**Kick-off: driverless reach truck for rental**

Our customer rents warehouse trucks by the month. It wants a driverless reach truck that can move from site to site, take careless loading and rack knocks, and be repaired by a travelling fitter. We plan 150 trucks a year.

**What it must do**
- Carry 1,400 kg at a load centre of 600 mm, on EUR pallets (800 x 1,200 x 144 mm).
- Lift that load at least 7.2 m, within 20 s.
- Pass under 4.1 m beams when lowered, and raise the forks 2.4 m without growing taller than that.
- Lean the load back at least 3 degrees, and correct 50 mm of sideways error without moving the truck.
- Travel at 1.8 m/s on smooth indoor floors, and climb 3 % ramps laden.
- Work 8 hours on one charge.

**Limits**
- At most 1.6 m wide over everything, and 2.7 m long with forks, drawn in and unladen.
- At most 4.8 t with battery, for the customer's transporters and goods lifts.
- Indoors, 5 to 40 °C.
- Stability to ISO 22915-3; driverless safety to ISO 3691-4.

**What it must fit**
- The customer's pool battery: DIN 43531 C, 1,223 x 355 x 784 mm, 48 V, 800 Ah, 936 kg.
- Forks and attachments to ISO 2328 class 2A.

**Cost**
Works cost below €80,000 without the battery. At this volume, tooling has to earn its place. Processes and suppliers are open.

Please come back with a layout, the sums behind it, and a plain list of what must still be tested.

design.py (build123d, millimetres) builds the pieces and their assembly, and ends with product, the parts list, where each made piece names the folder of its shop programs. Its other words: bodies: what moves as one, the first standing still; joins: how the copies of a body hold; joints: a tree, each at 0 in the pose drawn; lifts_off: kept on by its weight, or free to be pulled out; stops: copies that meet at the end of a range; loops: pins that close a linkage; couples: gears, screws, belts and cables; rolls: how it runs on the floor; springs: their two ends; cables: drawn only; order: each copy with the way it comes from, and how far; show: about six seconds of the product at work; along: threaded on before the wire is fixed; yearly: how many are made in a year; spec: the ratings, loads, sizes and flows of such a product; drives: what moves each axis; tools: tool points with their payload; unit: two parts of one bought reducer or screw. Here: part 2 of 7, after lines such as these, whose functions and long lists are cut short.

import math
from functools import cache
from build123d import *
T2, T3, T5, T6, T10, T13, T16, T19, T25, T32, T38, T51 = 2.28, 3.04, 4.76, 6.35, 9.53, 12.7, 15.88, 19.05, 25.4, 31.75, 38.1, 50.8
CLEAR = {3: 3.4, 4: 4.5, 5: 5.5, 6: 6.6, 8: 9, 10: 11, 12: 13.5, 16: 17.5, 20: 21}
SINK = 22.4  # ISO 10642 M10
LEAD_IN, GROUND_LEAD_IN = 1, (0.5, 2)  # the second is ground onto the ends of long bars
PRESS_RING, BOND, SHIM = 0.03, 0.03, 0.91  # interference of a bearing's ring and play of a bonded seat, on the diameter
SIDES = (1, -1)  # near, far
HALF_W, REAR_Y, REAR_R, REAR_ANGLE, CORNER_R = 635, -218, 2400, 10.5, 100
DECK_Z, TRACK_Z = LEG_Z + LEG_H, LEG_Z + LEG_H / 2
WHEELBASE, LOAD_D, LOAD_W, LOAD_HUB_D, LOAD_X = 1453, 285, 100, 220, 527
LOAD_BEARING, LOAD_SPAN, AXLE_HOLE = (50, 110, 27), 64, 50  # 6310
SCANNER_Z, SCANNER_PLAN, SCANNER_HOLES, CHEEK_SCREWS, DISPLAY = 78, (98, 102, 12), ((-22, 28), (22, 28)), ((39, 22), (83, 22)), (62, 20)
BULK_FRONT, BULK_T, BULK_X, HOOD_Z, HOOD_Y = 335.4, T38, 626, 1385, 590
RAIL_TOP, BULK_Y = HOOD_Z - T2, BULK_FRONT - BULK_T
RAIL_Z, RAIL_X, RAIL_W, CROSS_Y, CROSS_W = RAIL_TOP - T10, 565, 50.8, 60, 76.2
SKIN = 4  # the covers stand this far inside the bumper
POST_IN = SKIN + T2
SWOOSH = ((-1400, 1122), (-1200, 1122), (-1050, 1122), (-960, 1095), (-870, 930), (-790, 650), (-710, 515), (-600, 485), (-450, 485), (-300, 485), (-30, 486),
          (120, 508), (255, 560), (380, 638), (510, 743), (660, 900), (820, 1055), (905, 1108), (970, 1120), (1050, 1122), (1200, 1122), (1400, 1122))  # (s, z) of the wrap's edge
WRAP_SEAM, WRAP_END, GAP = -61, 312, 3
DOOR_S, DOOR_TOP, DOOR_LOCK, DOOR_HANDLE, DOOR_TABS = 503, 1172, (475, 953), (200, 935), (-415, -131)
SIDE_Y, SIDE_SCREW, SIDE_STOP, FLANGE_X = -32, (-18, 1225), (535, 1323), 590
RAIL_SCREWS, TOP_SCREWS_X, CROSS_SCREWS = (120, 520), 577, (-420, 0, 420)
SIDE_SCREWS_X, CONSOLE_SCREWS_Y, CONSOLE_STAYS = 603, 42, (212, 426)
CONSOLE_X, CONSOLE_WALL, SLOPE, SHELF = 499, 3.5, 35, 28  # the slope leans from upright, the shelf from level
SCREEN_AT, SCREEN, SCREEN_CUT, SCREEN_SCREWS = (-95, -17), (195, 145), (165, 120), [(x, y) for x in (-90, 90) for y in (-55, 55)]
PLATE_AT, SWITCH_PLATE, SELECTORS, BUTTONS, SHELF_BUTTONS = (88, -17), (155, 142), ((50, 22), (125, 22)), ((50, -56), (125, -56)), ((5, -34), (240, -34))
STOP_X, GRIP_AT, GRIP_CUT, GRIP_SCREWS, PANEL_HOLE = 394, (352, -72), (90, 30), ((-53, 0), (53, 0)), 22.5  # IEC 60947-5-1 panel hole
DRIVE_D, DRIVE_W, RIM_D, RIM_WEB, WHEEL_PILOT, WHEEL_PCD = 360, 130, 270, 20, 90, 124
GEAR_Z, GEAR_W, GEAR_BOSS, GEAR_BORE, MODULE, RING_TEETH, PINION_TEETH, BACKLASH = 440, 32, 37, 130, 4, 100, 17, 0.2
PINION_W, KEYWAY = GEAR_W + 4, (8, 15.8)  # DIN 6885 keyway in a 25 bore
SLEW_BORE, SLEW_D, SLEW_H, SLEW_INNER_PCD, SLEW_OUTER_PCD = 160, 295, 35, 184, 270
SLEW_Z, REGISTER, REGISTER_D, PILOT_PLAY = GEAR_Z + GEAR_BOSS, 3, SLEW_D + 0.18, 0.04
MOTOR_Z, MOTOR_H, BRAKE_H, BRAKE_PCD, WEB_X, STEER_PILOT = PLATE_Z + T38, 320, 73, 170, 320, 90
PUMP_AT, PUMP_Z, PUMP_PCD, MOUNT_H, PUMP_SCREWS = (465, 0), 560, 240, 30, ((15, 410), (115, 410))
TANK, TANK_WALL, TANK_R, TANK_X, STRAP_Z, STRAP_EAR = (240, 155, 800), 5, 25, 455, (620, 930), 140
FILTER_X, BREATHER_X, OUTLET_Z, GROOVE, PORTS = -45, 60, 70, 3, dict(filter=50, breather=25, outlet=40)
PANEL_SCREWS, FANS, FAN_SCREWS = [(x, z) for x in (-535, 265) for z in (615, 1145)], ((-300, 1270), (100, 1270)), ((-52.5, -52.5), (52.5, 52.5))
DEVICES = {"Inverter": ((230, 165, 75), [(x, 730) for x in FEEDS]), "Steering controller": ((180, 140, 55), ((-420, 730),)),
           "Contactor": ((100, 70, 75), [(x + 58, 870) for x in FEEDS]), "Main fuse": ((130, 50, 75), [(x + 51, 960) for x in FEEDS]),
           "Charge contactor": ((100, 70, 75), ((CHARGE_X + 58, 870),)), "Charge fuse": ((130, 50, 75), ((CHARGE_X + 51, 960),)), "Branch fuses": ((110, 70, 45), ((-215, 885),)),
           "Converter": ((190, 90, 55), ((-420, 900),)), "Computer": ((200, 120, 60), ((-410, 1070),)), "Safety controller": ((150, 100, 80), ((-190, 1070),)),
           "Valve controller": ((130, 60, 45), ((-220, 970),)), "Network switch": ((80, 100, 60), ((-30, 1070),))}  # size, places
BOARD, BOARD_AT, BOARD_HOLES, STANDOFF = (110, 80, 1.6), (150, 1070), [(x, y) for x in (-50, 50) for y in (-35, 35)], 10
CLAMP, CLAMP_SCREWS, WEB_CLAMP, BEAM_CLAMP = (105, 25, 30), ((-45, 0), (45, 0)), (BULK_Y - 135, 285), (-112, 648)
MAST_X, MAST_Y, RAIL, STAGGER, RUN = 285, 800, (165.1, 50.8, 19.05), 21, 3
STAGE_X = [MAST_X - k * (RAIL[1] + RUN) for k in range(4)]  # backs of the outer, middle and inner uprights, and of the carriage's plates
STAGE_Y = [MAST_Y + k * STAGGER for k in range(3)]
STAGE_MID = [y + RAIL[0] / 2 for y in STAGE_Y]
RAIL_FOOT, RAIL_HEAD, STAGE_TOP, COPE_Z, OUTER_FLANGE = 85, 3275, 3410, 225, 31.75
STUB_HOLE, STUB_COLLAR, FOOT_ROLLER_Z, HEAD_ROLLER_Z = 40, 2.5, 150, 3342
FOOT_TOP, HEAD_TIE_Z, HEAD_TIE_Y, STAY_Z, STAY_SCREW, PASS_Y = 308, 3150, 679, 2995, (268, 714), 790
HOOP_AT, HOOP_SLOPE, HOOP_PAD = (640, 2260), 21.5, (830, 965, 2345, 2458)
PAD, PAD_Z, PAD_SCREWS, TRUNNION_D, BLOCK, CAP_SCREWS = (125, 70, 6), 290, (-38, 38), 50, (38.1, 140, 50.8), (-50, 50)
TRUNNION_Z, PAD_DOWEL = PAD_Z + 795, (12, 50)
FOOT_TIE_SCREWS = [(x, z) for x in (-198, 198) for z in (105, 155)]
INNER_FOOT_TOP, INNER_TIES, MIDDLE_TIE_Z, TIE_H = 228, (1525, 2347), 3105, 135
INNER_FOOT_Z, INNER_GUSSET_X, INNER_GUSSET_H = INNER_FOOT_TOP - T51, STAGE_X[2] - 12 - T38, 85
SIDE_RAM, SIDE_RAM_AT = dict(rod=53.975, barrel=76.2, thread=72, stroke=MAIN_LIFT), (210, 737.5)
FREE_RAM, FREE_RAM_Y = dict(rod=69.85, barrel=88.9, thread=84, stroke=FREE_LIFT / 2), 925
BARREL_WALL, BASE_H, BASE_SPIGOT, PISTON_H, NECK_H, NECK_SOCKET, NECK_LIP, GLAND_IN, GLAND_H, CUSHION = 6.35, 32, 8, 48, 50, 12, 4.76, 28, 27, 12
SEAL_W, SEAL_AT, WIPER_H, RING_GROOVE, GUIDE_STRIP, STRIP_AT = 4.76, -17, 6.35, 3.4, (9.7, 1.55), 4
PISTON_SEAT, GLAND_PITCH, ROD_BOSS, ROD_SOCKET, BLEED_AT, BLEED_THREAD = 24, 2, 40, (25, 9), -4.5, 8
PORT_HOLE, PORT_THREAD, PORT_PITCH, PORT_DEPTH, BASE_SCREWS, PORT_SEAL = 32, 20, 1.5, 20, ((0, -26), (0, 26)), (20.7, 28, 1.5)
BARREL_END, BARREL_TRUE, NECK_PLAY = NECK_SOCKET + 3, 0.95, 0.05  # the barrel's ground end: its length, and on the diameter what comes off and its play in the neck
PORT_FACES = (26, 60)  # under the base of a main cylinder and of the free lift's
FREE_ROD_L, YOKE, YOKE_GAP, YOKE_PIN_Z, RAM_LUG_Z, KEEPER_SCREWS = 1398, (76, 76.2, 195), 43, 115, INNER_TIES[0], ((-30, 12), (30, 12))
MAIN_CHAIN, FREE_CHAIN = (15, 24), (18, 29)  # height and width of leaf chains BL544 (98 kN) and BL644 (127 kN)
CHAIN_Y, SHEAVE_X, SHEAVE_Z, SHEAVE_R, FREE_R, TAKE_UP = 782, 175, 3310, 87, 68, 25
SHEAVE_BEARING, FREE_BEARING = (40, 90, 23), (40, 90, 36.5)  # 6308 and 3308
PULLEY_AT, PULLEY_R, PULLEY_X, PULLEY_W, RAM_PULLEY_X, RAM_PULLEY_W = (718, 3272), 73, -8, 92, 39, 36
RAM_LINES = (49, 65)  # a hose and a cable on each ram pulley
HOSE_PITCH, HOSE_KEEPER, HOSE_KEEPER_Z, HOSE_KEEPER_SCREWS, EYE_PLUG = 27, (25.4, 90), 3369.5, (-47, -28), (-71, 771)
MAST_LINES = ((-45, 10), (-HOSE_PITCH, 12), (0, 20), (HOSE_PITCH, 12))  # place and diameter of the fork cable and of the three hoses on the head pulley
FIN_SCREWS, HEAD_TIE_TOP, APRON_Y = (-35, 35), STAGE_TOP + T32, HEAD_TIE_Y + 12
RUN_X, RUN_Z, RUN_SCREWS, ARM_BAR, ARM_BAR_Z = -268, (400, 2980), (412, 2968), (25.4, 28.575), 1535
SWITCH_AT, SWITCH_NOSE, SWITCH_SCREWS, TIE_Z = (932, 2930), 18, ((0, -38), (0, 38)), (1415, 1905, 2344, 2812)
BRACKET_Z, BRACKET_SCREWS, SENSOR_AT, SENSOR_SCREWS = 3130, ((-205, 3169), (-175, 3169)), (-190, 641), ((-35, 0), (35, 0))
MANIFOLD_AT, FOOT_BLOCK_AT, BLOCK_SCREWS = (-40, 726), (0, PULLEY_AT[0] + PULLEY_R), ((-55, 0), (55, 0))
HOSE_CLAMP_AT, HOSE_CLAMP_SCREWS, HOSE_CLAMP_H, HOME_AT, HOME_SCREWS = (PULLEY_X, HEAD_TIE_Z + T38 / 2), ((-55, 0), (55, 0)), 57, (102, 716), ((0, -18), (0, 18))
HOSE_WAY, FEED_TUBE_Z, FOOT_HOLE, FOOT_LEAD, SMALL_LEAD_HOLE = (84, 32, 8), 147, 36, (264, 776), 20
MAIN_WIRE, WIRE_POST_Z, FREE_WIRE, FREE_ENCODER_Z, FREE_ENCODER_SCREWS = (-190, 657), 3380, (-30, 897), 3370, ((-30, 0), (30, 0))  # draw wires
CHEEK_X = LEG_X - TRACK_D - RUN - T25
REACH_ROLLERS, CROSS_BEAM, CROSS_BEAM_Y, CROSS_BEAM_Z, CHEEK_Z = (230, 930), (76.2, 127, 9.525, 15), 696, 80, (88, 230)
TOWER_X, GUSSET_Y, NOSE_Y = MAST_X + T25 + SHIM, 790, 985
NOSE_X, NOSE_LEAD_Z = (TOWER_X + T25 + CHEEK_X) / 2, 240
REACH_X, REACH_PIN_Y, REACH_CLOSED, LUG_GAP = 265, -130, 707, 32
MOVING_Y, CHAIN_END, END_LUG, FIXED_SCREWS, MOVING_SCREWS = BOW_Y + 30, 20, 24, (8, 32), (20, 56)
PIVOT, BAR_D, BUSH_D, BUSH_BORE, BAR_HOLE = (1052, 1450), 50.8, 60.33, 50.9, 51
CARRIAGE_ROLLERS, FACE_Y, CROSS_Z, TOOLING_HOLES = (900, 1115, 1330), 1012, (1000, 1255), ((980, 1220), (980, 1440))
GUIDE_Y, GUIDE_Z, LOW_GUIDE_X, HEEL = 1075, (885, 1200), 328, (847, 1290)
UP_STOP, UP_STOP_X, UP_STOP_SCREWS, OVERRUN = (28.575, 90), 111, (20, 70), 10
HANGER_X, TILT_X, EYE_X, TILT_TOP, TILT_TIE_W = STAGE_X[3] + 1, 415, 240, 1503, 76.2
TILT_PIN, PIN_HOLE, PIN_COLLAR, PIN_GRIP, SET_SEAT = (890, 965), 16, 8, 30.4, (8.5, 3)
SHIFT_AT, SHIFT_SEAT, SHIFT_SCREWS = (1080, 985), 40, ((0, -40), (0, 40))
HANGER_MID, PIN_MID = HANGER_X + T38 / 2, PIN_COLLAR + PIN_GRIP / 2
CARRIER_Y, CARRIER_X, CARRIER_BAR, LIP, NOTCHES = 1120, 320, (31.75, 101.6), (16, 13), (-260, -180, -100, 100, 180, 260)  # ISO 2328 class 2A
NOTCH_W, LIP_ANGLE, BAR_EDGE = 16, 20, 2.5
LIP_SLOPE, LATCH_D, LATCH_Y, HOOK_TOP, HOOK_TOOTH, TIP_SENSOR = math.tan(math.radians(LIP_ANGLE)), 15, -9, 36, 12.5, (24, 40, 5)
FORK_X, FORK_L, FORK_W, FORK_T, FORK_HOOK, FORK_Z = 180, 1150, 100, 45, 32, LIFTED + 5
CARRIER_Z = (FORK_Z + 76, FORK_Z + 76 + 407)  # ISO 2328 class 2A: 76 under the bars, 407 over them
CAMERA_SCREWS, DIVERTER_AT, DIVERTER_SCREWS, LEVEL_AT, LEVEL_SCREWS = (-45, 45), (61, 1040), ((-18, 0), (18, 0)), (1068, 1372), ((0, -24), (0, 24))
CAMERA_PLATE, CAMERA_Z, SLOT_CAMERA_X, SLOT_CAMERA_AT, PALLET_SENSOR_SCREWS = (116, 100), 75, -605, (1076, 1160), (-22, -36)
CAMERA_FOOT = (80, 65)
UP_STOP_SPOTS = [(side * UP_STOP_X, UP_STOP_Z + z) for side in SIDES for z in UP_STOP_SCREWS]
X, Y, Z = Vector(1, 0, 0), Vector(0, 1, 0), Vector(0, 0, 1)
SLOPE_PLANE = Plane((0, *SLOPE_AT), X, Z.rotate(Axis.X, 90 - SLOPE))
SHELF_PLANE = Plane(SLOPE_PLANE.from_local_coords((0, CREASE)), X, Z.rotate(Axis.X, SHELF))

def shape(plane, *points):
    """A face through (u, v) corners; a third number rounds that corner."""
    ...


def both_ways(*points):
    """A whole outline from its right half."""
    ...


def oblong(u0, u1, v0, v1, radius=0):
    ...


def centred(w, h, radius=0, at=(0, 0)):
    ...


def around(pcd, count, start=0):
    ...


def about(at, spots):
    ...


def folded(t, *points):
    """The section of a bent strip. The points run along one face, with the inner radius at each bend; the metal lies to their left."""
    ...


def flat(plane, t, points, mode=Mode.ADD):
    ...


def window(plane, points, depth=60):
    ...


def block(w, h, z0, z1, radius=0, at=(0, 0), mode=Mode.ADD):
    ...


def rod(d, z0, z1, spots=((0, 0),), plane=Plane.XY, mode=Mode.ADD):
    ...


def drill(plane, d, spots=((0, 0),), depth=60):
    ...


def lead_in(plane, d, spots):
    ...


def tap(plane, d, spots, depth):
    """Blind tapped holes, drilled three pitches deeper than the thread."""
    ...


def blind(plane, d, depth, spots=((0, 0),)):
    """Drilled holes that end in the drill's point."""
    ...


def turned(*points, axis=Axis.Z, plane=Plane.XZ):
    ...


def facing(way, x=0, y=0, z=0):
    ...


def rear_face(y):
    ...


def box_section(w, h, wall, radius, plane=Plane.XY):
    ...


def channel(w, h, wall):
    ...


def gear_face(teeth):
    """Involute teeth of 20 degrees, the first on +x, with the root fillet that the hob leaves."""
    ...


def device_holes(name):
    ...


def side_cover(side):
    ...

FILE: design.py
def make_side_cover():
    return side_cover(1)


def make_far_side_cover():
    return side_cover(-1)


def make_top_cover():
    edge, wing = FLANGE_X - 1, HALF_W - POST_IN - 1
    with BuildPart() as p:
        flat(Plane.YZ.offset(-wing), 2 * wing, folded(T2, (HOOD_Y, SWOOSH[-1][1] + GAP), (HOOD_Y, HOOD_Z, 7), (-28, HOOD_Z)))
        window(Plane.XY.offset(HOOD_Z), both_ways((CONSOLE_X + 2, -100), (CONSOLE_X + 2, CROSS_Y + 2, 3)), 10)
        for side in SIDES:
            window(Plane.XZ, oblong(*sorted((side * edge, side * 700)), HOOD_Z - 22, 1500), 700)
            drill(Plane.XY.offset(HOOD_Z), CLEAR[6], [(side * TOP_SCREWS_X, y) for y in RAIL_SCREWS], 10)
    return p.part


def console_body(inset):
    """The console's solid form, with drafted rear wall, shelf, slope and top; the forming tool lies one wall inside."""
    slope, shelf, top = SLOPE_PLANE.offset(-inset), SHELF_PLANE.offset(-inset), Plane.XY.offset(RAIL_TOP + CONSOLE_WALL - inset)
    meet = lambda a, b: tuple(Plane.YZ.intersect(a.intersect(b)))[1:]
    low = Plane.XY.offset(DOOR_TOP - 20)
    with BuildPart() as p:
        flat(Plane.YZ.offset(-CONSOLE_X - 40), 2 * CONSOLE_X + 80, [meet(shelf, low), (CROSS_Y + 40, low.origin.Z), (CROSS_Y + 40, top.origin.Z), (*meet(slope, top), 22 - inset), (*meet(slope, shelf), 8 + inset)])
        loft([Face(Wire.make_circle(REAR_R - SKIN - inset - lean, Plane((0, REAR_Y + REAR_R, z)))) for z, lean in ((DOOR_TOP - 40, -2), (DOOR_TOP + 260, 13))], mode=Mode.INTERSECT)
        fillet(p.edges().sort_by_distance((0, REAR_Y, DOOR_TOP + 15))[0], 9 - inset)
    return p.part


CONSOLE_WINDOWS = [centred(*SCREEN_CUT, 5, SCREEN_AT), *(centred(*GRIP_CUT, 5, (side * GRIP_AT[0], GRIP_AT[1])) for side in SIDES)]
CONSOLE_SCREWS = [*about(SCREEN_AT, SCREEN_SCREWS), *(spot for side in SIDES for spot in about((side * GRIP_AT[0], GRIP_AT[1]), GRIP_SCREWS))]


def make_console():
    with BuildPart() as p:
        add(console_body(0))
        add(console_body(CONSOLE_WALL), mode=Mode.SUBTRACT)
        flat(Plane.XY.offset(DOOR_TOP + GAP), 300, oblong(-CONSOLE_X, CONSOLE_X, -300, CROSS_Y), Mode.INTERSECT)
        for points in CONSOLE_WINDOWS:
            window(SLOPE_PLANE, points, 6)
        drill(SLOPE_PLANE, PANEL_HOLE, [*SELECTORS, *BUTTONS, *((side * STOP_X, 0) for side in SIDES)], 6)
        drill(SLOPE_PLANE, CLEAR[4], CONSOLE_SCREWS, 6)
        drill(SHELF_PLANE, PANEL_HOLE, SHELF_BUTTONS, 6)
        drill(Plane.XY.offset(HOOD_Z), CLEAR[6], [(x, CONSOLE_SCREWS_Y) for x in CROSS_SCREWS], 10)
    return p.part


def make_switch_plate():
    with BuildPart() as p:
        block(*SWITCH_PLATE, 0, T2, 6, PLATE_AT)
        drill(Plane.XY, PANEL_HOLE, [*SELECTORS, *BUTTONS])
    return p.part


# ---------------------------------------------------------------- wheels and steering
def make_load_hub():
    seat, r, width = (LOAD_BEARING[1] - PRESS_RING) / 2, LOAD_HUB_D / 2, LOAD_BEARING[2]
    with BuildPart() as p:
        turned((seat + 1, 0), (r - 1, 0), (r, 1), (r, LOAD_W - 1), (r - 1, LOAD_W), (seat + 1, LOAD_W), (seat, LOAD_W - 1), (seat, LOAD_SPAN), (49, LOAD_SPAN), (49, width), (seat, width), (seat, 1))
    return p.part


def sleeve(bore, outside, length, edge=0.5):
    with BuildPart() as p:
        rod(outside, 0, length)
        drill(Plane.XY, bore, depth=length + 1)
        chamfer(p.edges().filter_by(GeomType.CIRCLE), edge)
    return p.part


def make_bearing_spacer():
    return sleeve(LOAD_BEARING[0] + 0.4, 62, LOAD_SPAN - LOAD_BEARING[2])


def make_end_washer():
    with BuildPart() as p:
        rod(64, 0, T6)
        drill(Plane.XY, CLEAR[16])
    return p.part


def make_drive_rim():
    r, half, pilot = RIM_D / 2, DRIVE_W / 2, WHEEL_PILOT / 2
    with BuildPart() as p:
        turned((pilot + 1, -RIM_WEB), (110, -RIM_WEB), (120, -half), (r - 1, -half), (r, 1 - half), (r, half - 1), (r - 1, half), (120, half), (110, 0), (pilot, 0), (pilot, 1 - RIM_WEB))
        drill(Plane.XY, CLEAR[12], around(WHEEL_PCD, 5, 90))
    return p.part


def make_ring_gear(teeth=True, stock=0):
    bore, spigot, boss = GEAR_BORE / 2 - stock, (SLEW_BORE - PILOT_PLAY) / 2 + stock, 104
    with BuildPart() as p:
        extrude(gear_face(RING_TEETH), GEAR_W, dir=Z) if teeth else rod(MODULE * (RING_TEETH + 2), 0, GEAR_W)
        turned((0, GEAR_W), (boss, GEAR_W), (boss, GEAR_BOSS), (spigot, GEAR_BOSS), (spigot, GEAR_BOSS + 4 - stock), (spigot - 1 - stock, GEAR_BOSS + 5), (0, GEAR_BOSS + 5))
        drill(Plane.XY, 2 * bore)
        drill(Plane.XY, CLEAR[10], around(SLEW_INNER_PCD, 6, 30))
    return p.part


def make_steering_pinion(teeth=True):
    with BuildPart() as p:
        extrude(gear_face(PINION_TEETH), PINION_W, dir=Z) if teeth else rod(MODULE * (PINION_TEETH + 2), 0, PINION_W)
        drill(Plane.XY, 25)
        if teeth:
            window(Plane.XY, oblong(0, KEYWAY[1], -KEYWAY[0] / 2, KEYWAY[0] / 2))
    return p.part


# ---------------------------------------------------------------- hydraulic supply and electrics
def make_pump_bracket():
    with BuildPart() as p:
        flat(Plane.XZ.offset(-130), 270, folded(T10, (PUMP_AT[0] + 140, PUMP_Z), (WEB_X, PUMP_Z, 22), (WEB_X, 385)))
        window(Plane.XY.offset(PUMP_Z), [(440, -150), (620, -150), (620, -15), (585, -28)], 20)
        window(Plane.YZ.offset(WEB_X), [(-110, 480, 6), (-55, 400, 6), (-10, 480, 6)], 20)
        drill(Plane.XY.offset(PUMP_Z), 140, [PUMP_AT], 20)
        drill(Plane.XY.offset(PUMP_Z), CLEAR[8], about(PUMP_AT, around(PUMP_PCD, 3)), 20)
        drill(Plane.YZ.offset(WEB_X), CLEAR[10], PUMP_SCREWS, 20)
    return p.part


def tank_body(inset):
    w, deep, high = (size - 2 * inset for size in TANK)
    with BuildPart() as p:
        Box(w, deep, high)
        fillet(p.edges(), TANK_R - inset)
        for z in (z - DECK_Z - TANK[2] / 2 for z in STRAP_Z):
            land, flank = 15.5 + inset * math.tan(math.radians(7.5)), GROOVE / math.tan(math.radians(15))
            rings = [shape(Plane.XY.offset(z + dz), *centred(w - 2 * cut, deep - 2 * cut, TANK_R - inset - cut))
                     for dz, cut in ((-land - flank, 0), (-land, GROOVE), (land, GROOVE), (land + flank, 0))]
            block(w + 20, deep + 20, z - land - flank, z + land + flank, mode=Mode.SUBTRACT)
            loft(rings, ruled=True)
    return p.part


def make_tank():
    with BuildPart() as p:
        add(tank_body(0))
        add(tank_body(TANK_WALL), mode=Mode.SUBTRACT)
        drill(Plane.XY.offset(TANK[2] / 2), PORTS["filter"], [(FILTER_X, 0)], 10)
        drill(Plane.XY.offset(TANK[2] / 2), PORTS["breather"], [(BREATHER_X, 0)], 10)
        drill(Plane.XZ.offset(TANK[1] / 2), PORTS["outlet"], [(PUMP_AT[0] - TANK_X, OUTLET_Z - TANK[2] / 2)], 10)
    return p.part


def make_tank_strap():
    half, ear, front = TANK[0] / 2 - GROOVE, STRAP_EAR + 10, GROOVE - TANK[1]
    with BuildPart() as p:
        flat(Plane.XY.offset(-15), 30, folded(T2, (ear, 0), (half, 0, 3), (half, front, TANK_R - GROOVE), (-half, front, TANK_R - GROOVE), (-half, 0, 3), (-ear, 0)))
        drill(Plane.XZ, CLEAR[6], [(side * STRAP_EAR, 0) for side in SIDES], 10)
    return p.part


def make_electronics_plate():
    with BuildPart() as p:
        flat(Plane.XZ, T6, oblong(PANEL_SCREWS[0][0] - 15, PANEL_SCREWS[3][0] + 15, PANEL_SCREWS[0][1] - 15, PANEL_SCREWS[3][1] + 15, 10))
        drill(Plane.XZ, CLEAR[8], PANEL_SCREWS)
        drill(Plane.XZ, 5, [spot for name, (_, places) in DEVICES.items() for at in places for spot in about(at, device_holes(name))])
        drill(Plane.XZ, 3, about(BOARD_AT, BOARD_HOLES))
    return p.part


def make_distribution_board():
    with BuildPart() as p:
        block(*BOARD[:2], 0, BOARD[2])
        drill(Plane.XY, 3.2, BOARD_HOLES)
    return p.part


# ---------------------------------------------------------------- reach carriage
def make_carriage_cheek():
    low, high = CHEEK_Z
    with BuildPart() as p:
        flat(Plane.YZ, T25, [(REACH_ROLLERS[0] - 60, low + 20, 20), (400, low), (NOSE_Y, low), (NOSE_Y, high, 12), (400, high), (REACH_ROLLERS[0] - 60, high - 20, 20)])
        drill(Plane.YZ, STUB_HOLE, [(y, TRACK_Z) for y in REACH_ROLLERS])
    return p.part


def make_carriage_beam():
    with BuildPart() as p:
        extrude(box_section(*CROSS_BEAM, Plane.YZ.offset(-CHEEK_X)), 2 * CHEEK_X)
        drill(Plane.XY.offset(CROSS_BEAM[1] / 2), 6, about((BEAM_CLAMP[0], BEAM_CLAMP[1] - CROSS_BEAM_Y + CROSS_BEAM[0] / 2), CLAMP_SCREWS), 15)
    return p.part


def make_carriage_floor():
    with BuildPart() as p:
        flat(Plane.XY, T10, both_ways((CHEEK_X, CROSS_BEAM_Y - CROSS_BEAM[0]), (CHEEK_X, 360), (380, 360), (300, 480, 40)))
    return p.part


def make_carriage_tower():
    top, half = TRUNNION_Z - BLOCK[2], BLOCK[1] / 2
    with BuildPart() as p:
        flat(Plane.YZ, T25, [(CROSS_BEAM_Y, CHEEK_Z[0]), (NOSE_Y, CHEEK_Z[0]), (NOSE_Y, 340), (STAGE_MID[0] + half, top), (STAGE_MID[0] - half, top), (715, 400), (CROSS_BEAM_Y, 215)])
        drill(Plane.YZ, CLEAR[16], [(STAGE_MID[0] + y, PAD_Z) for y in PAD_SCREWS])
        drill(Plane.YZ, PAD_DOWEL[0], [(STAGE_MID[0], PAD_Z)])
    return p.part


def make_tower_gusset():
    with BuildPart() as p:
        flat(Plane.XZ, T19, [(TOWER_X + T25, CHEEK_Z[0]), (CHEEK_X, CHEEK_Z[0]), (CHEEK_X, CHEEK_Z[1]), (TOWER_X + T25 + 15, 720), (TOWER_X + T25, 720)])
        drill(Plane.XZ, SMALL_LEAD_HOLE, [(NOSE_X, NOSE_LEAD_Z)])
    return p.part


def make_carriage_nose():
    half = (CHEEK_X - TOWER_X - T25) / 2
    with BuildPart() as p:
        flat(Plane.XZ, T10, oblong(-half, half, 0, CHEEK_Z[1] - CHEEK_Z[0] - 15))
        drill(Plane.XZ, CLEAR[5], SCANNER_HOLES)
        drill(Plane.XZ, 20, [(0, 28)])
    return p.part


def make_carriage_lug():
    reach = CROSS_BEAM_Y - CROSS_BEAM[0] - REACH_PIN_Y - REACH_CLOSED
    with BuildPart() as p:
        flat(Plane.YZ, T13, [(-32, -32, 25), (reach, -50), (reach, 32), (-32, 32, 25)])
        drill(Plane.YZ, 25)
    return p.part


def make_chain_arm():
    """It reaches back over the trough and draws the energy chain's moving end."""
    with BuildPart() as p:
        flat(Plane.YZ, T10, [(MOVING_Y - 5, 6, 6), (CROSS_BEAM_Y - CROSS_BEAM[0], 6), (CROSS_BEAM_Y - CROSS_BEAM[0], 68), (MOVING_Y - 5, 68, 6)])
        drill(Plane.YZ, CLEAR[6], [(MOVING_Y + CHAIN_END / 2, z) for z in MOVING_SCREWS])
    return p.part


def trunnion_block():
    flat(Plane.YZ.offset(-BLOCK[0] / 2), BLOCK[0], oblong(-BLOCK[1] / 2, BLOCK[1] / 2, -BLOCK[2], 0))
    drill(Plane.YZ, TRUNNION_D)


def make_mast_saddle():
    with BuildPart() as p:
        trunnion_block()
        tap(Plane.XY, 16, [(0, y) for y in CAP_SCREWS], 28)
    return p.part


def make_mast_cap():
    with BuildPart() as p:
        trunnion_block()
        drill(Plane.XY, CLEAR[16], [(0, y) for y in CAP_SCREWS])
    return p.part

def headed_pin(d, grip, groove, clip):
    """A pin under a head, with a DIN 471 groove past its grip."""
    r, end = d / 2 - 0.03, grip + clip + 4
    with BuildPart() as p:
        turned((0, -5), (r + 3, -5), (r + 4, -4), (r + 4, 0), (r, 0), (r, grip), (groove / 2, grip), (groove / 2, grip + clip), (r, grip + clip), (r, end - 1), (r - 1, end), (0, end))
    return p.part


REACH_GRIP, PULLEY_GRIP = LUG_GAP + 2 * T13 + 0.5, PULLEY_W + 2 + 2 * T10 + 0.5


def make_reach_pin():
    return headed_pin(25, REACH_GRIP, 23.9, 1.3)


# ---------------------------------------------------------------- mast stages
def outer_upright(side):
    """A rolled channel, its back on y = 0; side * x runs toward the forks."""
    with BuildPart() as p:
        flat(Plane.XY, RAIL_HEAD - RAIL_FOOT, channel(*RAIL))
        blind(Plane.XZ, PIN_HOLE, 10, [(0, TRUNNION_Z - RAIL_FOOT)])
        if side > 0:
            tap(Plane.XZ, 5, about((SWITCH_AT[0] - STAGE_MID[0], SWITCH_AT[1] - RAIL_FOOT), SWITCH_SCREWS), 10)
            drill(Plane.XZ, SWITCH_NOSE + 1, [(SWITCH_AT[0] - STAGE_MID[0], SWITCH_AT[1] - RAIL_FOOT)], RAIL[2])
        else:
            tap(Plane.YZ.offset(RAIL[0] / 2), 6, [(MAST_X + RUN_X, z - RAIL_FOOT) for z in RUN_SCREWS], 11)
    return p.part


UPRIGHT_L, HEAD_SCREWS = STAGE_TOP - RAIL_FOOT, [(way * (RAIL[0] - RAIL[2]) / 2, -OUTER_FLANGE / 2) for way in (-1, 1)]
TIE_THREADS = [(STAGE_X[1] - x, z - RAIL_FOOT) for x, z in FOOT_TIE_SCREWS[2:]]


def moving_upright(stage, side):
    """Hot-rolled mast I profile, so that no weld lies on a roller's track; side * x runs toward the forks. The profile mill supplies it straightened, cut, drilled,
    and with its flanges coped where a roller sits."""
    deep, inner, t = RAIL
    with BuildPart() as p:
        flat(Plane.XY, UPRIGHT_L, both_ways((deep / 2 - t, 0), (deep / 2 - t, -OUTER_FLANGE), (deep / 2, -OUTER_FLANGE), (deep / 2, inner), (deep / 2 - t, inner), (deep / 2 - t, t)))
        block(deep, OUTER_FLANGE, 0, COPE_Z - RAIL_FOOT, at=(0, -OUTER_FLANGE / 2), mode=Mode.SUBTRACT)
        drill(Plane.XZ, STUB_HOLE, [(-side * STAGGER, FOOT_ROLLER_Z - RAIL_FOOT)], t)
        if stage == 1:
            block(deep, inner - t, RAIL_HEAD - RAIL_FOOT, UPRIGHT_L, at=(0, (inner + t) / 2), mode=Mode.SUBTRACT)
            drill(Plane.XZ, STUB_HOLE, [(side * STAGGER, HEAD_ROLLER_Z - RAIL_FOOT)], t)
            drill(Plane.YZ.offset(-side * deep / 2), 12, TIE_THREADS, t)
            tap(Plane.XY.offset(UPRIGHT_L), 10, HEAD_SCREWS, 22)
    return p.part


def make_outer_upright():
    return outer_upright(1)


def make_far_outer_upright():
    return outer_upright(-1)


def make_middle_upright():
    return moving_upright(1, 1)


def make_far_middle_upright():
    return moving_upright(1, -1)


def make_inner_upright():
    return moving_upright(2, 1)


def make_far_inner_upright():
    return moving_upright(2, -1)


def make_outer_head_plate():
    with BuildPart() as p:
        flat(Plane.YZ, T19, oblong(-RAIL[0] / 2, RAIL[0] / 2, RAIL_HEAD, 3428))
        drill(Plane.YZ, STUB_HOLE, [(STAGGER, HEAD_ROLLER_Z)])
        drill(Plane.YZ, 20, [(32, 3398)])  # lifting eye
    return p.part


def passage():
    """The front edge of the outer mast's ties, which lets the inner stages pass."""
    return [(MAST_X, MAST_Y), (STAGE_X[1] + RUN, MAST_Y), (STAGE_X[1] - 8, PASS_Y), (135, PASS_Y), (115, 757, 10)]


def ram_seat(at, screws):
    """The holes for a lift cylinder's port and its two screws."""
    drill(Plane.XY, PORT_HOLE, [at])
    drill(Plane.XY, CLEAR[8], about(at, screws))


def make_outer_foot():
    with BuildPart() as p:
        flat(Plane.XY, T25, both_ways((MAST_X, 698, 15), *passage()))
        for side in SIDES:
            ram_seat((side * SIDE_RAM_AT[0], SIDE_RAM_AT[1]), BASE_SCREWS)
        drill(Plane.XY, 8, about(MANIFOLD_AT, BLOCK_SCREWS))
        window(Plane.XY, centred(*HOSE_WAY, MANIFOLD_AT))
        drill(Plane.XY, SMALL_LEAD_HOLE, [(side * FOOT_LEAD[0], FOOT_LEAD[1]) for side in SIDES])
    return p.part


def make_foot_gusset():
    under = FOOT_TOP - T25
    with BuildPart() as p:
        flat(Plane.YZ, T16, [(715, under), (715, under - 12), (MAST_Y - 12, 160), (MAST_Y, 160), (MAST_Y, under)])
    return p.part


def make_outer_head_tie():
    with BuildPart() as p:
        flat(Plane.XY, T38, both_ways((250, HEAD_TIE_Y, 45), (MAST_X + 20, 775, 40), (MAST_X + 20, 972, 8), (MAST_X, 972), *passage()))
        drill(Plane.XY, SIDE_RAM["barrel"] + 2 * NECK_LIP + 1.3, [(side * SIDE_RAM_AT[0], SIDE_RAM_AT[1]) for side in SIDES])
        drill(Plane.XY, CLEAR[16], [(side * (SHEAVE_X + SHEAVE_R), CHAIN_Y) for side in SIDES])
        tap(rear_face(HEAD_TIE_Y), 8, about((HOSE_CLAMP_AT[0], T38 / 2), HOSE_CLAMP_SCREWS), 16)
        tap(Plane.XY.offset(T38), 5, about(HOME_AT, [spot[::-1] for spot in HOME_SCREWS]), 10)
        tap(Plane.XZ.offset(-HEAD_TIE_Y), 6, [(x, z - HEAD_TIE_Z) for x, z in BRACKET_SCREWS], 10)
    return p.part


def make_cylinder_stay():
    with BuildPart() as p:
        flat(Plane.XY, T25, [(160, HEAD_TIE_Y + T10), (MAST_X, HEAD_TIE_Y + T10, 12), *passage()[:3], (160, PASS_Y, 12)])
        drill(Plane.XY, SIDE_RAM["barrel"] + 1.5, [SIDE_RAM_AT])
        drill(Plane.XY, 8, [STAY_SCREW])
    return p.part


def make_stay_plate():
    with BuildPart() as p:
        flat(Plane.XZ, T10, [(110, HEAD_TIE_Z), (170, STAY_Z, 10), (270, STAY_Z), (270, HEAD_TIE_Z - 40), (235, HEAD_TIE_Z)])
    return p.part


def make_mast_hoop():
    inner = MAST_X + T10
    with BuildPart() as p:
        flat(Plane.XY, T32, both_ways((inner + 32, 0, 100), (inner + 32, 355, 8), (inner, 355), (inner, 58, 45)))
    return p.part


def make_hoop_pad():
    with BuildPart() as p:
        flat(Plane.YZ, T10, oblong(*HOOP_PAD, 6))
    return p.part


def make_foot_pad():
    with BuildPart() as p:
        flat(Plane.YZ, T25, centred(*PAD))
        drill(Plane.YZ, 16, [(y, 0) for y in PAD_SCREWS])
        drill(Plane.YZ, PAD_DOWEL[0])
    return p.part


def make_pad_shim():
    """As many are laid in as the welded towers leave room for."""
    with BuildPart() as p:
        flat(Plane.YZ, SHIM, centred(*PAD))
        drill(Plane.YZ, CLEAR[16], [(y, 0) for y in PAD_SCREWS])
        drill(Plane.YZ, CLEAR[PAD_DOWEL[0]])
    return p.part


def make_trunnion():
    r, spigot, end = TRUNNION_D / 2 - 0.05, PIN_HOLE / 2 - 0.05, T25 + BLOCK[0] + 2
    with BuildPart() as p:
        turned((0, -9), (spigot - 1, -9), (spigot, -8), (spigot, 0), (48, 0), (48, T25 - 2), (46, T25), (r, T25), (r, end - 1.5), (r - 1.5, end), (0, end))
    return p.part


def make_cable_arm():
    with BuildPart() as p:
        block(*ARM_BAR, 0, 240)
    return p.part


def make_sensor_bracket():
    with BuildPart() as p:
        flat(Plane.YZ.offset(-375), 265, folded(T5, (613, BRACKET_Z), (HEAD_TIE_Y, BRACKET_Z, 6), (HEAD_TIE_Y, 3185)))
        window(Plane.XY.offset(BRACKET_Z), [(-380, 603), (-260, 603), (-380, 648)], 10)
        drill(Plane.XZ.offset(-HEAD_TIE_Y), CLEAR[6], BRACKET_SCREWS, 10)
        drill(Plane.XY.offset(BRACKET_Z), CLEAR[5], about(SENSOR_AT, SENSOR_SCREWS), 10)
        drill(Plane.XY.offset(BRACKET_Z), 10, [MAIN_WIRE], 10)
    return p.part


def make_middle_tie():
    with BuildPart() as p:
        flat(Plane.XZ, T16, centred(2 * STAGE_X[1] - 20, TIE_H - 20, 6))
    return p.part


def make_home_flag():
    """It hangs from the sheave plate. While the middle stage is down it stands beside the home switch, behind all that the stages carry past the head tie."""
    rear, low, root = HOME_AT[1] - 22, HEAD_TIE_Z + T38 + 4, STAGE_Y[1] - T19
    with BuildPart() as p:
        flat(Plane.YZ, T13, [(rear, low, 4), (rear + 50, low, 10), (root, 3250), (root, 3295), (rear + 50, low + 40, 10), (rear, low + 40, 4)])
    return p.part


def make_middle_foot_tie():
    with BuildPart() as p:
        flat(Plane.XZ, T16, oblong(10 - STAGE_X[1], STAGE_X[1] - 10, RAIL_FOOT + 3, INNER_FOOT_Z - 3, 6))
        window(Plane.XZ, oblong(-20, 20, FEED_TUBE_Z - 17, INNER_FOOT_TOP, 10))  # for the free lift's feed tube
        drill(Plane.XZ, CLEAR[12], FOOT_TIE_SCREWS)
    return p.part


FLANGE_SPOTS = [(side * (STAGE_X[1] - out), STAGE_MID[1] + along) for side in SIDES for along, out in HEAD_SCREWS]


def make_crosshead():
    arm, back = STAGE_X[1] + OUTER_FLANGE, STAGE_X[1] - RAIL[2]
    with BuildPart() as p:
        flat(Plane.XY, T32, both_ways((238, HEAD_TIE_Y + 4, 45), (MAST_X, 765, 30), (MAST_X, MAST_Y - 3), (arm, MAST_Y - 3), (arm, 995, 8), (back, 995, 8), (back, STAGE_Y[1])))
        drill(Plane.XY, CLEAR[10], FLANGE_SPOTS)
        drill(Plane.XY, 16, [EYE_PLUG])  # for a lifting eye
        drill(Plane.XY, CLEAR[12], [(side * SIDE_RAM_AT[0], SIDE_RAM_AT[1]) for side in SIDES])
    return p.part


def make_rod_boss():
    return sleeve(CLEAR[12], SIDE_RAM["rod"], ROD_BOSS)


def make_crosshead_apron():
    with BuildPart() as p:
        flat(Plane.XY.offset(STAGE_TOP - 60), 60, folded(T6, (-283, 771), (-238, APRON_Y, 22), (238, APRON_Y, 22), (283, 771)))
        drill(rear_face(APRON_Y), 6, [(MAIN_WIRE[0], WIRE_POST_Z)], 10)
        drill(rear_face(APRON_Y), CLEAR[6], [(x, HOSE_KEEPER_Z) for x in HOSE_KEEPER_SCREWS], 10)
        window(rear_face(APRON_Y), centred(PULLEY_W + 8, 40, 4, (PULLEY_X, HOSE_KEEPER_Z - HOSE_KEEPER[0] / 2 - 20)), 10)
    return p.part


def make_sheave_plate():
    with BuildPart() as p:
        flat(Plane.XZ, T19, both_ways((STAGE_X[1] - 4, 3245, 15), (STAGE_X[1] - 4, STAGE_TOP)))
        drill(Plane.XZ, STUB_HOLE, [(side * SHEAVE_X, SHEAVE_Z) for side in SIDES])
    return p.part


SHEAVE_COLLAR = STAGE_Y[1] - T19 - CHAIN_Y - SHEAVE_BEARING[2] / 2


def make_sheave_stub():
    seat, spigot, clip = (SHEAVE_BEARING[0] - 0.02) / 2, STUB_HOLE / 2 - 0.1, SHEAVE_COLLAR + SHEAVE_BEARING[2]
    with BuildPart() as p:
        turned((0, -13), (spigot - 1, -13), (spigot, -12), (spigot, 0), (26, 0), (26, SHEAVE_COLLAR), (seat, SHEAVE_COLLAR), (seat, clip), (18.75, clip), (18.75, clip + 1.85),
               (seat, clip + 1.85), (seat, clip + 4), (seat - 1, clip + 5), (0, clip + 5))
    return p.part


def sheave(pitch_r, bearing, width, chain, stock):
    """A flanged rim with a hardened tread for leaf chain, pressed onto its bearing up to a lip."""
    seat, tread, half, groove, lip = (bearing[1] - PRESS_RING) / 2, pitch_r - chain[0] / 2 - 0.5, width / 2, chain[1] / 2 + 0.5, bearing[2] / 2
    with BuildPart() as p:
        turned((seat - 4, -half), (pitch_r, -half), (pitch_r + 1, 1 - half), (pitch_r + 1, -groove), (tread, -groove), (tread, groove), (pitch_r + 1, groove), (pitch_r + 1, half - 1),
               (pitch_r, half), (seat + 1, half), (seat - stock, half - 1 - stock), (seat - stock, -lip), (seat - 4, -lip))
    return p.part


def make_main_sheave(stock=0):
    return sheave(SHEAVE_R, SHEAVE_BEARING, 31, MAIN_CHAIN, stock)


def make_free_lift_sheave(stock=0):
    return sheave(FREE_R, FREE_BEARING, 41, FREE_CHAIN, stock)


def hose_pulley(pitch_r, width, bore, grooves):
    """A groove is the place of its middle, its width, and the diameter of what runs in it."""
    rim = pitch_r + 5
    treads = [(r, at + way * wide / 2) for at, wide, d in grooves for r, way in ((rim, -1), (pitch_r - d / 2 - 0.5, -1), (pitch_r - d / 2 - 0.5, 1), (rim, 1))]
    with BuildPart() as p:
        turned((bore / 2, 0), (rim, 0), *treads, (rim, width), (bore / 2, width))
    return p.part


def make_head_pulley():
    return hose_pulley(PULLEY_R, PULLEY_W, 20.3, [(x - PULLEY_X + PULLEY_W / 2, d + 2, d) for x, d in MAST_LINES])


def make_ram_pulley():
    return hose_pulley(FREE_R, RAM_PULLEY_W, 40.4, [(x - RAM_PULLEY_X, 12, 10) for x in RAM_LINES])


def make_pulley_lug():
    y, z = PULLEY_AT
    with BuildPart() as p:
        flat(Plane.YZ, T10, [(y - 22, z - 22, 18), (STAGE_Y[1] - T19, z - 22), (STAGE_Y[1] - T19, STAGE_TOP), (y - 6, STAGE_TOP), (y - 6, z + 70), (y - 22, z + 30)])
        drill(Plane.YZ, 20, [PULLEY_AT])
    return p.part


def make_hose_keeper():
    """It lies so close over the head pulley that a slack hose stays in its groove."""
    side, length = HOSE_KEEPER
    with BuildPart() as p:
        flat(Plane.YZ.offset(PULLEY_X - length / 2), length, centred(side, side, at=(side / 2, 0)))
        tap(Plane.XZ, 6, [(x, 0) for x in HOSE_KEEPER_SCREWS], 16)
    return p.part


def make_pulley_pin():
    return headed_pin(20, PULLEY_GRIP, 19, 1.3)


def make_inner_foot():
    """The free lift's cylinder presses on its tongue and the main chains pull at its rear. It is as wide as the stage, and gussets take that twist into the uprights."""
    y, half = STAGE_Y[2], STAGE_X[2] - 6
    with BuildPart() as p:
        flat(Plane.XY, T51, both_ways((110, 762, 12), (128, PASS_Y + 6, 20), (half, PASS_Y + 6, 6), (half, y), (90, y, 15), (48, 875, 30), (48, FREE_RAM_Y + 46, 35)))
        drill(Plane.XY, CLEAR[16], [(side * (SHEAVE_X - SHEAVE_R), CHAIN_Y) for side in SIDES])
        ram_seat((0, FREE_RAM_Y), [spot[::-1] for spot in BASE_SCREWS])
        drill(Plane.XY, FOOT_HOLE, [FOOT_BLOCK_AT])
        tap(Plane.XY.offset(T51), 8, about(FOOT_BLOCK_AT, BLOCK_SCREWS), 16)
    return p.part


def make_inner_gusset():
    """It stands on the inner foot in line with an upright, and ends 12 under the middle tie at full lift."""
    toe, back = PASS_Y + 12, STAGE_Y[2] - T16
    with BuildPart() as p:
        flat(Plane.YZ, T38, [(toe, 0), (back, 0), (back, INNER_GUSSET_H), (back - 11, INNER_GUSSET_H), (toe, INNER_GUSSET_H - 28)])
    return p.part


def inner_tie(height):
    flat(Plane.XZ, T16, oblong(6 - STAGE_X[2], STAGE_X[2] - 6, 0, height))


def make_inner_foot_tie():
    with BuildPart() as p:
        inner_tie(200)
        window(Plane.XZ, both_ways((75, -10), (75, 105, 20)))
    return p.part


def make_cylinder_tie():
    with BuildPart() as p:
        inner_tie(240)
    return p.part


def make_inner_tie():
    with BuildPart() as p:
        inner_tie(TIE_H)
    return p.part


def make_inner_head_tie():
    with BuildPart() as p:
        inner_tie(TIE_H)
        tap(Plane.XY.offset(TIE_H), 8, [(x, -T16 / 2) for x in FIN_SCREWS], 16)
        drill(Plane.XZ, 5, about((FREE_WIRE[0], FREE_ENCODER_Z - STAGE_TOP + TIE_H), FREE_ENCODER_SCREWS))
        with Locations(Plane.XZ.offset(T16)), Locations(*((x, z - STAGE_TOP + TIE_H) for x, z in UP_STOP_SPOTS)):
            CounterSinkHole(CLEAR[10] / 2, SINK / 2, counter_sink_angle=90)
    return p.part


def make_up_stop():
    """The heel of a roller plate meets it if the forks are pushed up the stage, before anything else touches."""
    wide, high = UP_STOP
    with BuildPart() as p:
        block(wide, T19, 0, high, at=(0, T19 / 2))
        drill(Plane.XZ, 10, [(0, z) for z in UP_STOP_SCREWS])
    return p.part


def make_fin_foot():
    with BuildPart() as p:
        block(100, 40, 0, T6, 5, (0, 1))
        drill(Plane.XY, CLEAR[8], [(x, -T16 / 2) for x in FIN_SCREWS])
    return p.part


def make_head_fin():
    with BuildPart() as p:
        flat(Plane.YZ, T13, [(618, 28, 4), (826, 28), (826, 0), (862, 0), (925, 40), (925, 98, 8), (675, 80, 15)])
        drill(Plane.YZ, 25, [(830, 62)])  # lifting eye
    return p.part


# ---------------------------------------------------------------- lift cylinders: plungers in honed tube, insides
def neck_top(ram):
    return BASE_H + BASE_SPIGOT + PISTON_H + ram["stroke"] + GLAND_IN - CUSHION


def barrel(ram):
    """Its upper end is ground true to the honed bore, and centres the neck."""
    bore, r, end, length = ram["barrel"] / 2 - BARREL_WALL, ram["barrel"] / 2, (ram["barrel"] - BARREL_TRUE) / 2, neck_top(ram) - NECK_H + NECK_SOCKET - BASE_H
    with BuildPart() as p:
        turned((bore, 0), (r, 0), (r, length - BARREL_END), (end, length - BARREL_END), (end, length), (bore, length))
    return p.part


def cylinder_base(ram, foot):
    """Its ISO 9974 port reaches through the foot plate, and has a flat face for a bonded seal."""
    r, spigot, port, top = ram["barrel"] / 2, ram["barrel"] / 2 - BARREL_WALL - 0.15, PORT_HOLE / 2 - 0.4, BASE_H + BASE_SPIGOT
    with BuildPart() as p:
        turned((0, -foot), (port - 0.5, -foot), (port, 0.5 - foot), (port, 0), (r - 1, 0), (r, 1), (r, BASE_H - 5), (r - 5, BASE_H), (spigot, BASE_H), (spigot, top - 1), (spigot - 1, top), (0, top))
        drill(Plane.XY, PORT_THREAD - PORT_PITCH)
        drill(Plane.XY.offset(-foot), PORT_THREAD, depth=PORT_DEPTH)
        tap(Plane.XY.reverse(), 8, BASE_SCREWS, 18)
    return p.part


def cylinder_neck(ram, minor=0):
    """The mouth of its socket is bevelled, so that the weld to the barrel has a throat of 5."""
    r, socket, thread, mouth = ram["barrel"] / 2 + NECK_LIP, (ram["barrel"] - BARREL_TRUE + NECK_PLAY) / 2, (ram["thread"] - minor) / 2, ram["thread"] / 2 + 0.5
    with BuildPart() as p:
        turned((socket + 3, 0), (r, 0), (r, NECK_H - 1), (r - 1, NECK_H), (mouth + 0.4, NECK_H), (mouth, NECK_H - 1), (mouth, NECK_H - RING_GROOVE), (thread, NECK_H - RING_GROOVE),
               (thread, NECK_SOCKET), (socket, NECK_SOCKET), (socket, 3))
    return p.part


def piston_crown(ram):
    return ram["barrel"] / 2 - BARREL_WALL - 0.8


def cylinder_gland(ram):
    """Drawn with its thread upward. The thread's relief holds an O-ring, squeezed 16% in the mouth of the neck.
    The piston's crown runs into its recess and traps oil, which cushions the end of the stroke. The bleed hole opens just under the rod seal."""
    r, bore, seat, thread, top = ram["barrel"] / 2 + NECK_LIP, ram["rod"] / 2 + 0.08, ram["rod"] / 2 + SEAL_W, ram["thread"] / 2, GLAND_IN
    recess = piston_crown(ram) + 0.2
    with BuildPart() as p:
        turned((seat + 0.5, -GLAND_H), (r - 1, -GLAND_H), (r, 1 - GLAND_H), (r, 0), (thread - 1.6, 0), (thread - 1.6, RING_GROOVE), (thread, RING_GROOVE), (thread, top - 1.5), (thread - 1.5, top),
               (recess + 1, top), (recess, top - 1), (recess, top - CUSHION), (bore + 0.2, top - CUSHION), (bore, top - CUSHION - 0.2), (bore, SEAL_AT + 8), (seat, SEAL_AT + 8), (seat, SEAL_AT), (bore, SEAL_AT),
               (bore, WIPER_H - GLAND_H), (seat, WIPER_H - GLAND_H), (seat, 0.5 - GLAND_H))
        drill(Plane.XY.offset(-GLAND_H), 5, around(r + seat, 2), 7)  # for a pin spanner
        tap(bleed_port(ram), 6, [(0, 0)], BLEED_THREAD)
        drill(bleed_port(ram), 2, depth=r)
    return p.part


def bleed_port(ram):
    return facing(Y, 0, ram["barrel"] / 2 + NECK_LIP, BLEED_AT)


def cylinder_rod(ram, length):
    """A reamed socket centres the piston, and a 14 degree lead-in opens the seal's lip."""
    r, (step, ramp) = ram["rod"] / 2, GROUND_LEAD_IN
    with BuildPart() as p:
        turned((0, 0), (r, 0), (r, length - ramp), (r - step, length), (0, length))
        tap(Plane.XY.offset(length), 12, [(0, 0)], 28)
        tap(Plane.XY.reverse(), 16, [(0, 0)], 42)
        blind(Plane.XY.reverse(), *ROD_SOCKET)
    return p.part


def strip_floor(ram):
    return ram["barrel"] / 2 - BARREL_WALL - GUIDE_STRIP[1] - 0.04


def cylinder_piston(ram):
    """It guides and stops the plunger, and seals nothing: oil passes to the rod's side through the cross hole."""
    r, floor, end, hole = ram["barrel"] / 2 - BARREL_WALL - 0.3, strip_floor(ram), STRIP_AT + GUIDE_STRIP[0] + 0.2, CLEAR[16] / 2
    crown, spigot, top = piston_crown(ram), ROD_SOCKET[0] / 2 - 0.02, PISTON_H + ROD_SOCKET[1] - 2
    with BuildPart() as p:
        turned((13, 0), (r - 1, 0), (r, 1), (r, STRIP_AT), (floor, STRIP_AT), (floor, end), (r, end), (r, 17), (crown, 17), (crown, PISTON_H - 3), (crown - 0.5, PISTON_H),
               (spigot, PISTON_H), (spigot, top - 1), (spigot - 1, top), (hole, top), (hole, PISTON_SEAT), (13, PISTON_SEAT))
        drill(Plane.XZ, 4, [(0, 20.5)])
    return p.part


def make_main_barrel():
    return barrel(SIDE_RAM)


def make_main_base():
    return cylinder_base(SIDE_RAM, PORT_FACES[0])


def make_main_neck():
    return cylinder_neck(SIDE_RAM)


def make_main_gland():
    return cylinder_gland(SIDE_RAM)


def make_main_rod():
    return cylinder_rod(SIDE_RAM, STAGE_TOP - FOOT_TOP - BASE_H - BASE_SPIGOT - PISTON_H - ROD_BOSS)


def make_main_piston():
    return cylinder_piston(SIDE_RAM)


def make_free_lift_barrel():
    return barrel(FREE_RAM)


def make_free_lift_base():
    return cylinder_base(FREE_RAM, PORT_FACES[1])


def make_free_lift_neck():
    return cylinder_neck(FREE_RAM)


def make_free_lift_gland():
    return cylinder_gland(FREE_RAM)


def make_free_lift_rod():
    return cylinder_rod(FREE_RAM, FREE_ROD_L)


def make_free_lift_piston():
    return cylinder_piston(FREE_RAM)


def make_barrel_lug():
    """Welded to the cylinder tie, it anchors the free lift's chain. Its horns steady the barrel, which slides in between them and stays unwelded."""
    with BuildPart() as p:
        flat(Plane.XY, T25, both_ways((41, STAGE_Y[2] - FREE_RAM_Y), (41, -50), (52, -30), (52, 25)))
        drill(Plane.XY, FREE_RAM["barrel"] + 1)
        drill(Plane.XY, CLEAR[16], [(0, -FREE_R)])
    return p.part


def make_sheave_yoke():
    with BuildPart() as p:
        block(*YOKE[:2], 0, YOKE[2])
        window(Plane.XZ, both_ways((YOKE_GAP / 2, 25, 10), (YOKE_GAP / 2, 200)))
        drill(Plane.YZ, FREE_BEARING[0], [(0, YOKE_PIN_Z)])
        lead_in(Plane.YZ.offset(YOKE[0] / 2), FREE_BEARING[0], [(0, YOKE_PIN_Z)])
        drill(Plane.XY, CLEAR[12], depth=26)
        tap(Plane.XY.offset(YOKE[2]), 8, KEEPER_SCREWS, 16)
    return p.part


def make_chain_keeper():
    """It lies so close over the sheave and both pulleys that a slack chain or hose stays between its flanges."""
    with BuildPart() as p:
        block(2 * (RAM_PULLEY_X + RAM_PULLEY_W), YOKE[1], 0, T10, 6)
        drill(Plane.XY, CLEAR[8], KEEPER_SCREWS)
        drill(Plane.XY, 6, [(FREE_WIRE[0], FREE_WIRE[1] - FREE_RAM_Y)])
    return p.part


YOKE_CLIP = RAM_PULLEY_X + RAM_PULLEY_W + 0.5
YOKE_PIN_D, YOKE_PIN_END = FREE_BEARING[0] - 0.02, YOKE_CLIP + 6


def make_yoke_pin(stock=0):
    r, end = YOKE_PIN_D / 2 + stock, YOKE_PIN_END
    half = [(r, YOKE_CLIP), (18.75, YOKE_CLIP), (18.75, YOKE_CLIP + 1.85), (r, YOKE_CLIP + 1.85), (r, end - 1 - stock), (r - 1 - stock, end), (0, end)]
    with BuildPart() as p:
        turned(*half, *((x, -z) for x, z in reversed(half)))
    return p.part


# ---------------------------------------------------------------- fork head
def make_roller_plate(stock=0):
    y, z = PIVOT
    with BuildPart() as p:
        flat(Plane.YZ, T25, [(868, 852, 20), (FACE_Y, 852, 15), (FACE_Y, 1392), (y + 48, z - 40, 30), (y + 48, z + 48, 44), (950, z + 48, 30), (868, 1370, 30), (868, HEEL[1]), HEEL,
                             (HEEL[0], HEEL[1] - 50), (868, HEEL[1] - 110)])
        drill(Plane.YZ, BUSH_D + BOND - stock, [PIVOT])
        drill(Plane.YZ, STUB_HOLE, [(STAGE_MID[2], z) for z in CARRIAGE_ROLLERS])
        drill(Plane.YZ, PIN_HOLE, [TILT_PIN])
        drill(Plane.YZ, CLEAR[6], TOOLING_HOLES)
    return p.part


def make_carriage_cross_plate():
    with BuildPart() as p:
        flat(Plane.XZ, T16, oblong(8 - STAGE_X[3], STAGE_X[3] - 8, 0, 130))
        drill(Plane.XZ, CLEAR[6], [spot for side in SIDES for spot in about((side * DIVERTER_AT[0], DIVERTER_AT[1] - CROSS_Z[0]), DIVERTER_SCREWS)])
        drill(Plane.XZ, 22, [(side * DIVERTER_AT[0], DIVERTER_AT[1] - CROSS_Z[0] + 22) for side in SIDES])
    return p.part


def make_chain_lug():
    with BuildPart() as p:
        flat(Plane.XY, T25, both_ways((26, FREE_RAM_Y + FREE_R - 15.5, 10), (26, FACE_Y)))
        drill(Plane.XY, CLEAR[16], [(0, FREE_RAM_Y + FREE_R)])
    return p.part


def make_cylinder_pin():
    """Located by its spigot and welded round its collar, with a DIN 471 groove past the cylinder's eye."""
    spigot, r, clip = PIN_HOLE / 2 - 0.1, 12.47, PIN_COLLAR + PIN_GRIP
    with BuildPart() as p:
        turned((0, -12), (spigot - 1, -12), (spigot, -11), (spigot, 0), (18, 0), (18, PIN_COLLAR), (r, PIN_COLLAR), (r, clip), (11.95, clip), (11.95, clip + 1.3), (r, clip + 1.3),
               (r, clip + 4), (r - 1, clip + 5), (0, clip + 5))
    return p.part


HANGER_FRONT, BARS = CARRIER_Y - 6, [PIVOT, *((GUIDE_Y, z) for z in GUIDE_Z)]


def make_hanger(stock=0):
    y, z = PIVOT
    with BuildPart() as p:
        flat(Plane.YZ, T38, [(1036, GUIDE_Z[0] - 39, 30), (HANGER_FRONT, GUIDE_Z[0] - 39, 30), (HANGER_FRONT, 1345), (y + 40, 1410), (y + 40, z + 40, 36), (y - 40, z + 40, 36), (y - 40, z - 20), (1024, GUIDE_Z[1])])
        drill(Plane.YZ, BAR_HOLE - stock, BARS)
        if not stock:
            lead_in(Plane.YZ.offset(T38), BAR_HOLE, BARS)
            rod(8, -y - 45, -y, [(T38 / 2, z)], Plane.XZ, Mode.SUBTRACT)
            drill(Plane.YZ, SHIFT_SEAT, [SHIFT_AT])
            drill(Plane.YZ, CLEAR[8], about(SHIFT_AT, SHIFT_SCREWS))
        drill(Plane.YZ, 5, about(LEVEL_AT, LEVEL_SCREWS))
    return p.part


def make_tilt_side_plate(stock=0):
    with BuildPart() as p:
        flat(Plane.YZ, T19, [(1040, 1094, 30), (1115, 1094, 30), (1115, TILT_TOP, 12), (960, TILT_TOP, 12), (960, 1200, 40)])
        drill(Plane.YZ, BAR_HOLE - stock, BARS[::2])
        if not stock:
            lead_in(Plane.YZ.offset(T19), BAR_HOLE, BARS[::2])
    return p.part


def make_tilt_tie():
    with BuildPart() as p:
        flat(Plane.YZ.offset(6 - TILT_X), 2 * TILT_X - 12, centred(TILT_TIE_W, T19))
    return p.part


def round_bar(half):
    """With a lead-in at each end. The guide bars bend most at the hangers, so they stay plain and collars locate them."""
    r, (step, ramp) = BAR_D / 2, GROUND_LEAD_IN
    turned((0, -half), (r - step, -half), (r, ramp - half), (r, half - ramp), (r - step, half), (0, half))


def make_tilt_shaft():
    with BuildPart() as p:
        round_bar(TILT_X)
        blind(Plane.YZ.offset(BAR_D / 2), *SET_SEAT, [(0, side * HANGER_MID) for side in SIDES])
        for side in SIDES:
            tap(facing(Z * side, z=side * TILT_X), 16, [(0, 0)], 28)
    return p.part


def make_upper_guide_bar():
    with BuildPart() as p:
        round_bar(TILT_X)
    return p.part


def make_lower_guide_bar():
    with BuildPart() as p:
        round_bar(LOW_GUIDE_X)
    return p.part


def make_carrier_eye(stock=0):
    with BuildPart() as p:
        flat(Plane.YZ, T25, [(1090, 780), (CARRIER_Y, 780), (CARRIER_Y, GUIDE_Z[1] + 45, 15), (1031, GUIDE_Z[1] + 45, 30), (1031, 850, 30)])
        drill(Plane.YZ, BUSH_D + BOND - stock, [(GUIDE_Y, z) for z in GUIDE_Z])
        if not stock:
            drill(Plane.YZ, CLEAR[12], [SHIFT_AT])
    return p.part


def make_carrier_bar():
    """ISO 2328 class 2 bar, its lip at z = 0: 16 wide and 13 high with a 20 degree flank, and notches of 16."""
    thick, high = CARRIER_BAR
    with BuildPart() as p:
        flat(Plane.YZ.offset(-CARRIER_X), 2 * CARRIER_X, [(0, -high, BAR_EDGE), (thick, -high, BAR_EDGE), (thick, 0, BAR_EDGE), (thick - LIP[0], 0), (thick - LIP[0] - LIP[1] * LIP_SLOPE, -LIP[1]), (0, -LIP[1])])
        for x in NOTCHES:
            window(Plane.XZ, centred(NOTCH_W, 2 * LIP[1], at=(x, 0)))
        for side in SIDES:
            tap(facing(X * side, side * CARRIER_X, thick / 2, -high / 2), 16, [(0, 0)], 28)
        tap(Plane((-CARRIER_X, thick / 2, 0), Z, -X), 4, [(z, 0) for z in PALLET_SENSOR_SCREWS], 10)
    return p.part


def make_camera_plate():
    """Its foot stays between the lower guide bar's collars over the whole side shift, and its head passes above them."""
    (wide, high), (foot, shoulder) = CAMERA_PLATE, CAMERA_FOOT
    with BuildPart() as p:
        flat(Plane.XZ, T6, both_ways((foot / 2, 0, 3), (foot / 2, shoulder, 6), (wide / 2, shoulder, 3), (wide / 2, high, 3)))
        drill(Plane.XZ, 6, [(x, CAMERA_Z) for x in CAMERA_SCREWS])
    return p.part

def make_slot_camera_arm():
    """It holds the slot camera out beside the load, just inside the truck's width."""
    x, high = SLOT_CAMERA_X, CAMERA_PLATE[0]
    with BuildPart() as p:
        flat(Plane.XZ, T6, [(x - 25, -high / 2, 6), (-TILT_X, -high / 2), (-TILT_X, high / 2), (x - 25, high / 2, 6)])
        drill(Plane.XZ, 6, [(x, z) for z in CAMERA_SCREWS])
    return p.part


def tip_sensor(mode=Mode.ADD, proud=-1):
    wide, deep, high = TIP_SENSOR
    block(wide, deep + proud, FORK_T - 5 - high / 2, FORK_T - 5 + high / 2, at=(0, FORK_T + FORK_L - (deep - proud) / 2), mode=mode)


def make_fork():
    """A forged ISO 2328 class 2A fork arm. Its upper hook seats on the lip's 20 degree flank, and 382 lie between the two hooks' tips. A sensor's lead runs inside it from the tip to the shank."""
    low, high = (z - FORK_Z for z in CARRIER_Z)
    hook, tip = 2 - CARRIER_BAR[0], FORK_T + FORK_L
    flank = lambda down, play=0: -LIP[0] - play - down * LIP_SLOPE
    with BuildPart() as p:
        flat(Plane.YZ.offset(-FORK_W / 2), FORK_W, [
            (0, 0, 30), (tip - 560, 0), (tip, FORK_T - 10, 3), (tip, FORK_T, 3), (FORK_T, FORK_T, 22), (FORK_T, high + HOOK_TOP, 14),
            (hook, high + HOOK_TOP, 10), (hook, high - HOOK_TOOTH), (flank(HOOK_TOOTH), high - HOOK_TOOTH), (flank(0), high), (0, high),
            (0, low - 1), (flank(-1, 1), low - 1), (flank(HOOK_TOOTH, 1), low + HOOK_TOOTH), (hook, low + HOOK_TOOTH), (hook, low - FORK_HOOK, 10), (0, low - FORK_HOOK)])
        rod(LATCH_D, high - HOOK_TOOTH, high + HOOK_TOP, [(0, LATCH_Y)], mode=Mode.SUBTRACT)
        tip_sensor(Mode.SUBTRACT, 0)
    return p.part


def make_fork_tip_sensor():
    """It looks out through the pallet, and sees a beam or a load in the slot before the reach moves."""
    with BuildPart() as p:
        tip_sensor()
    return p.part
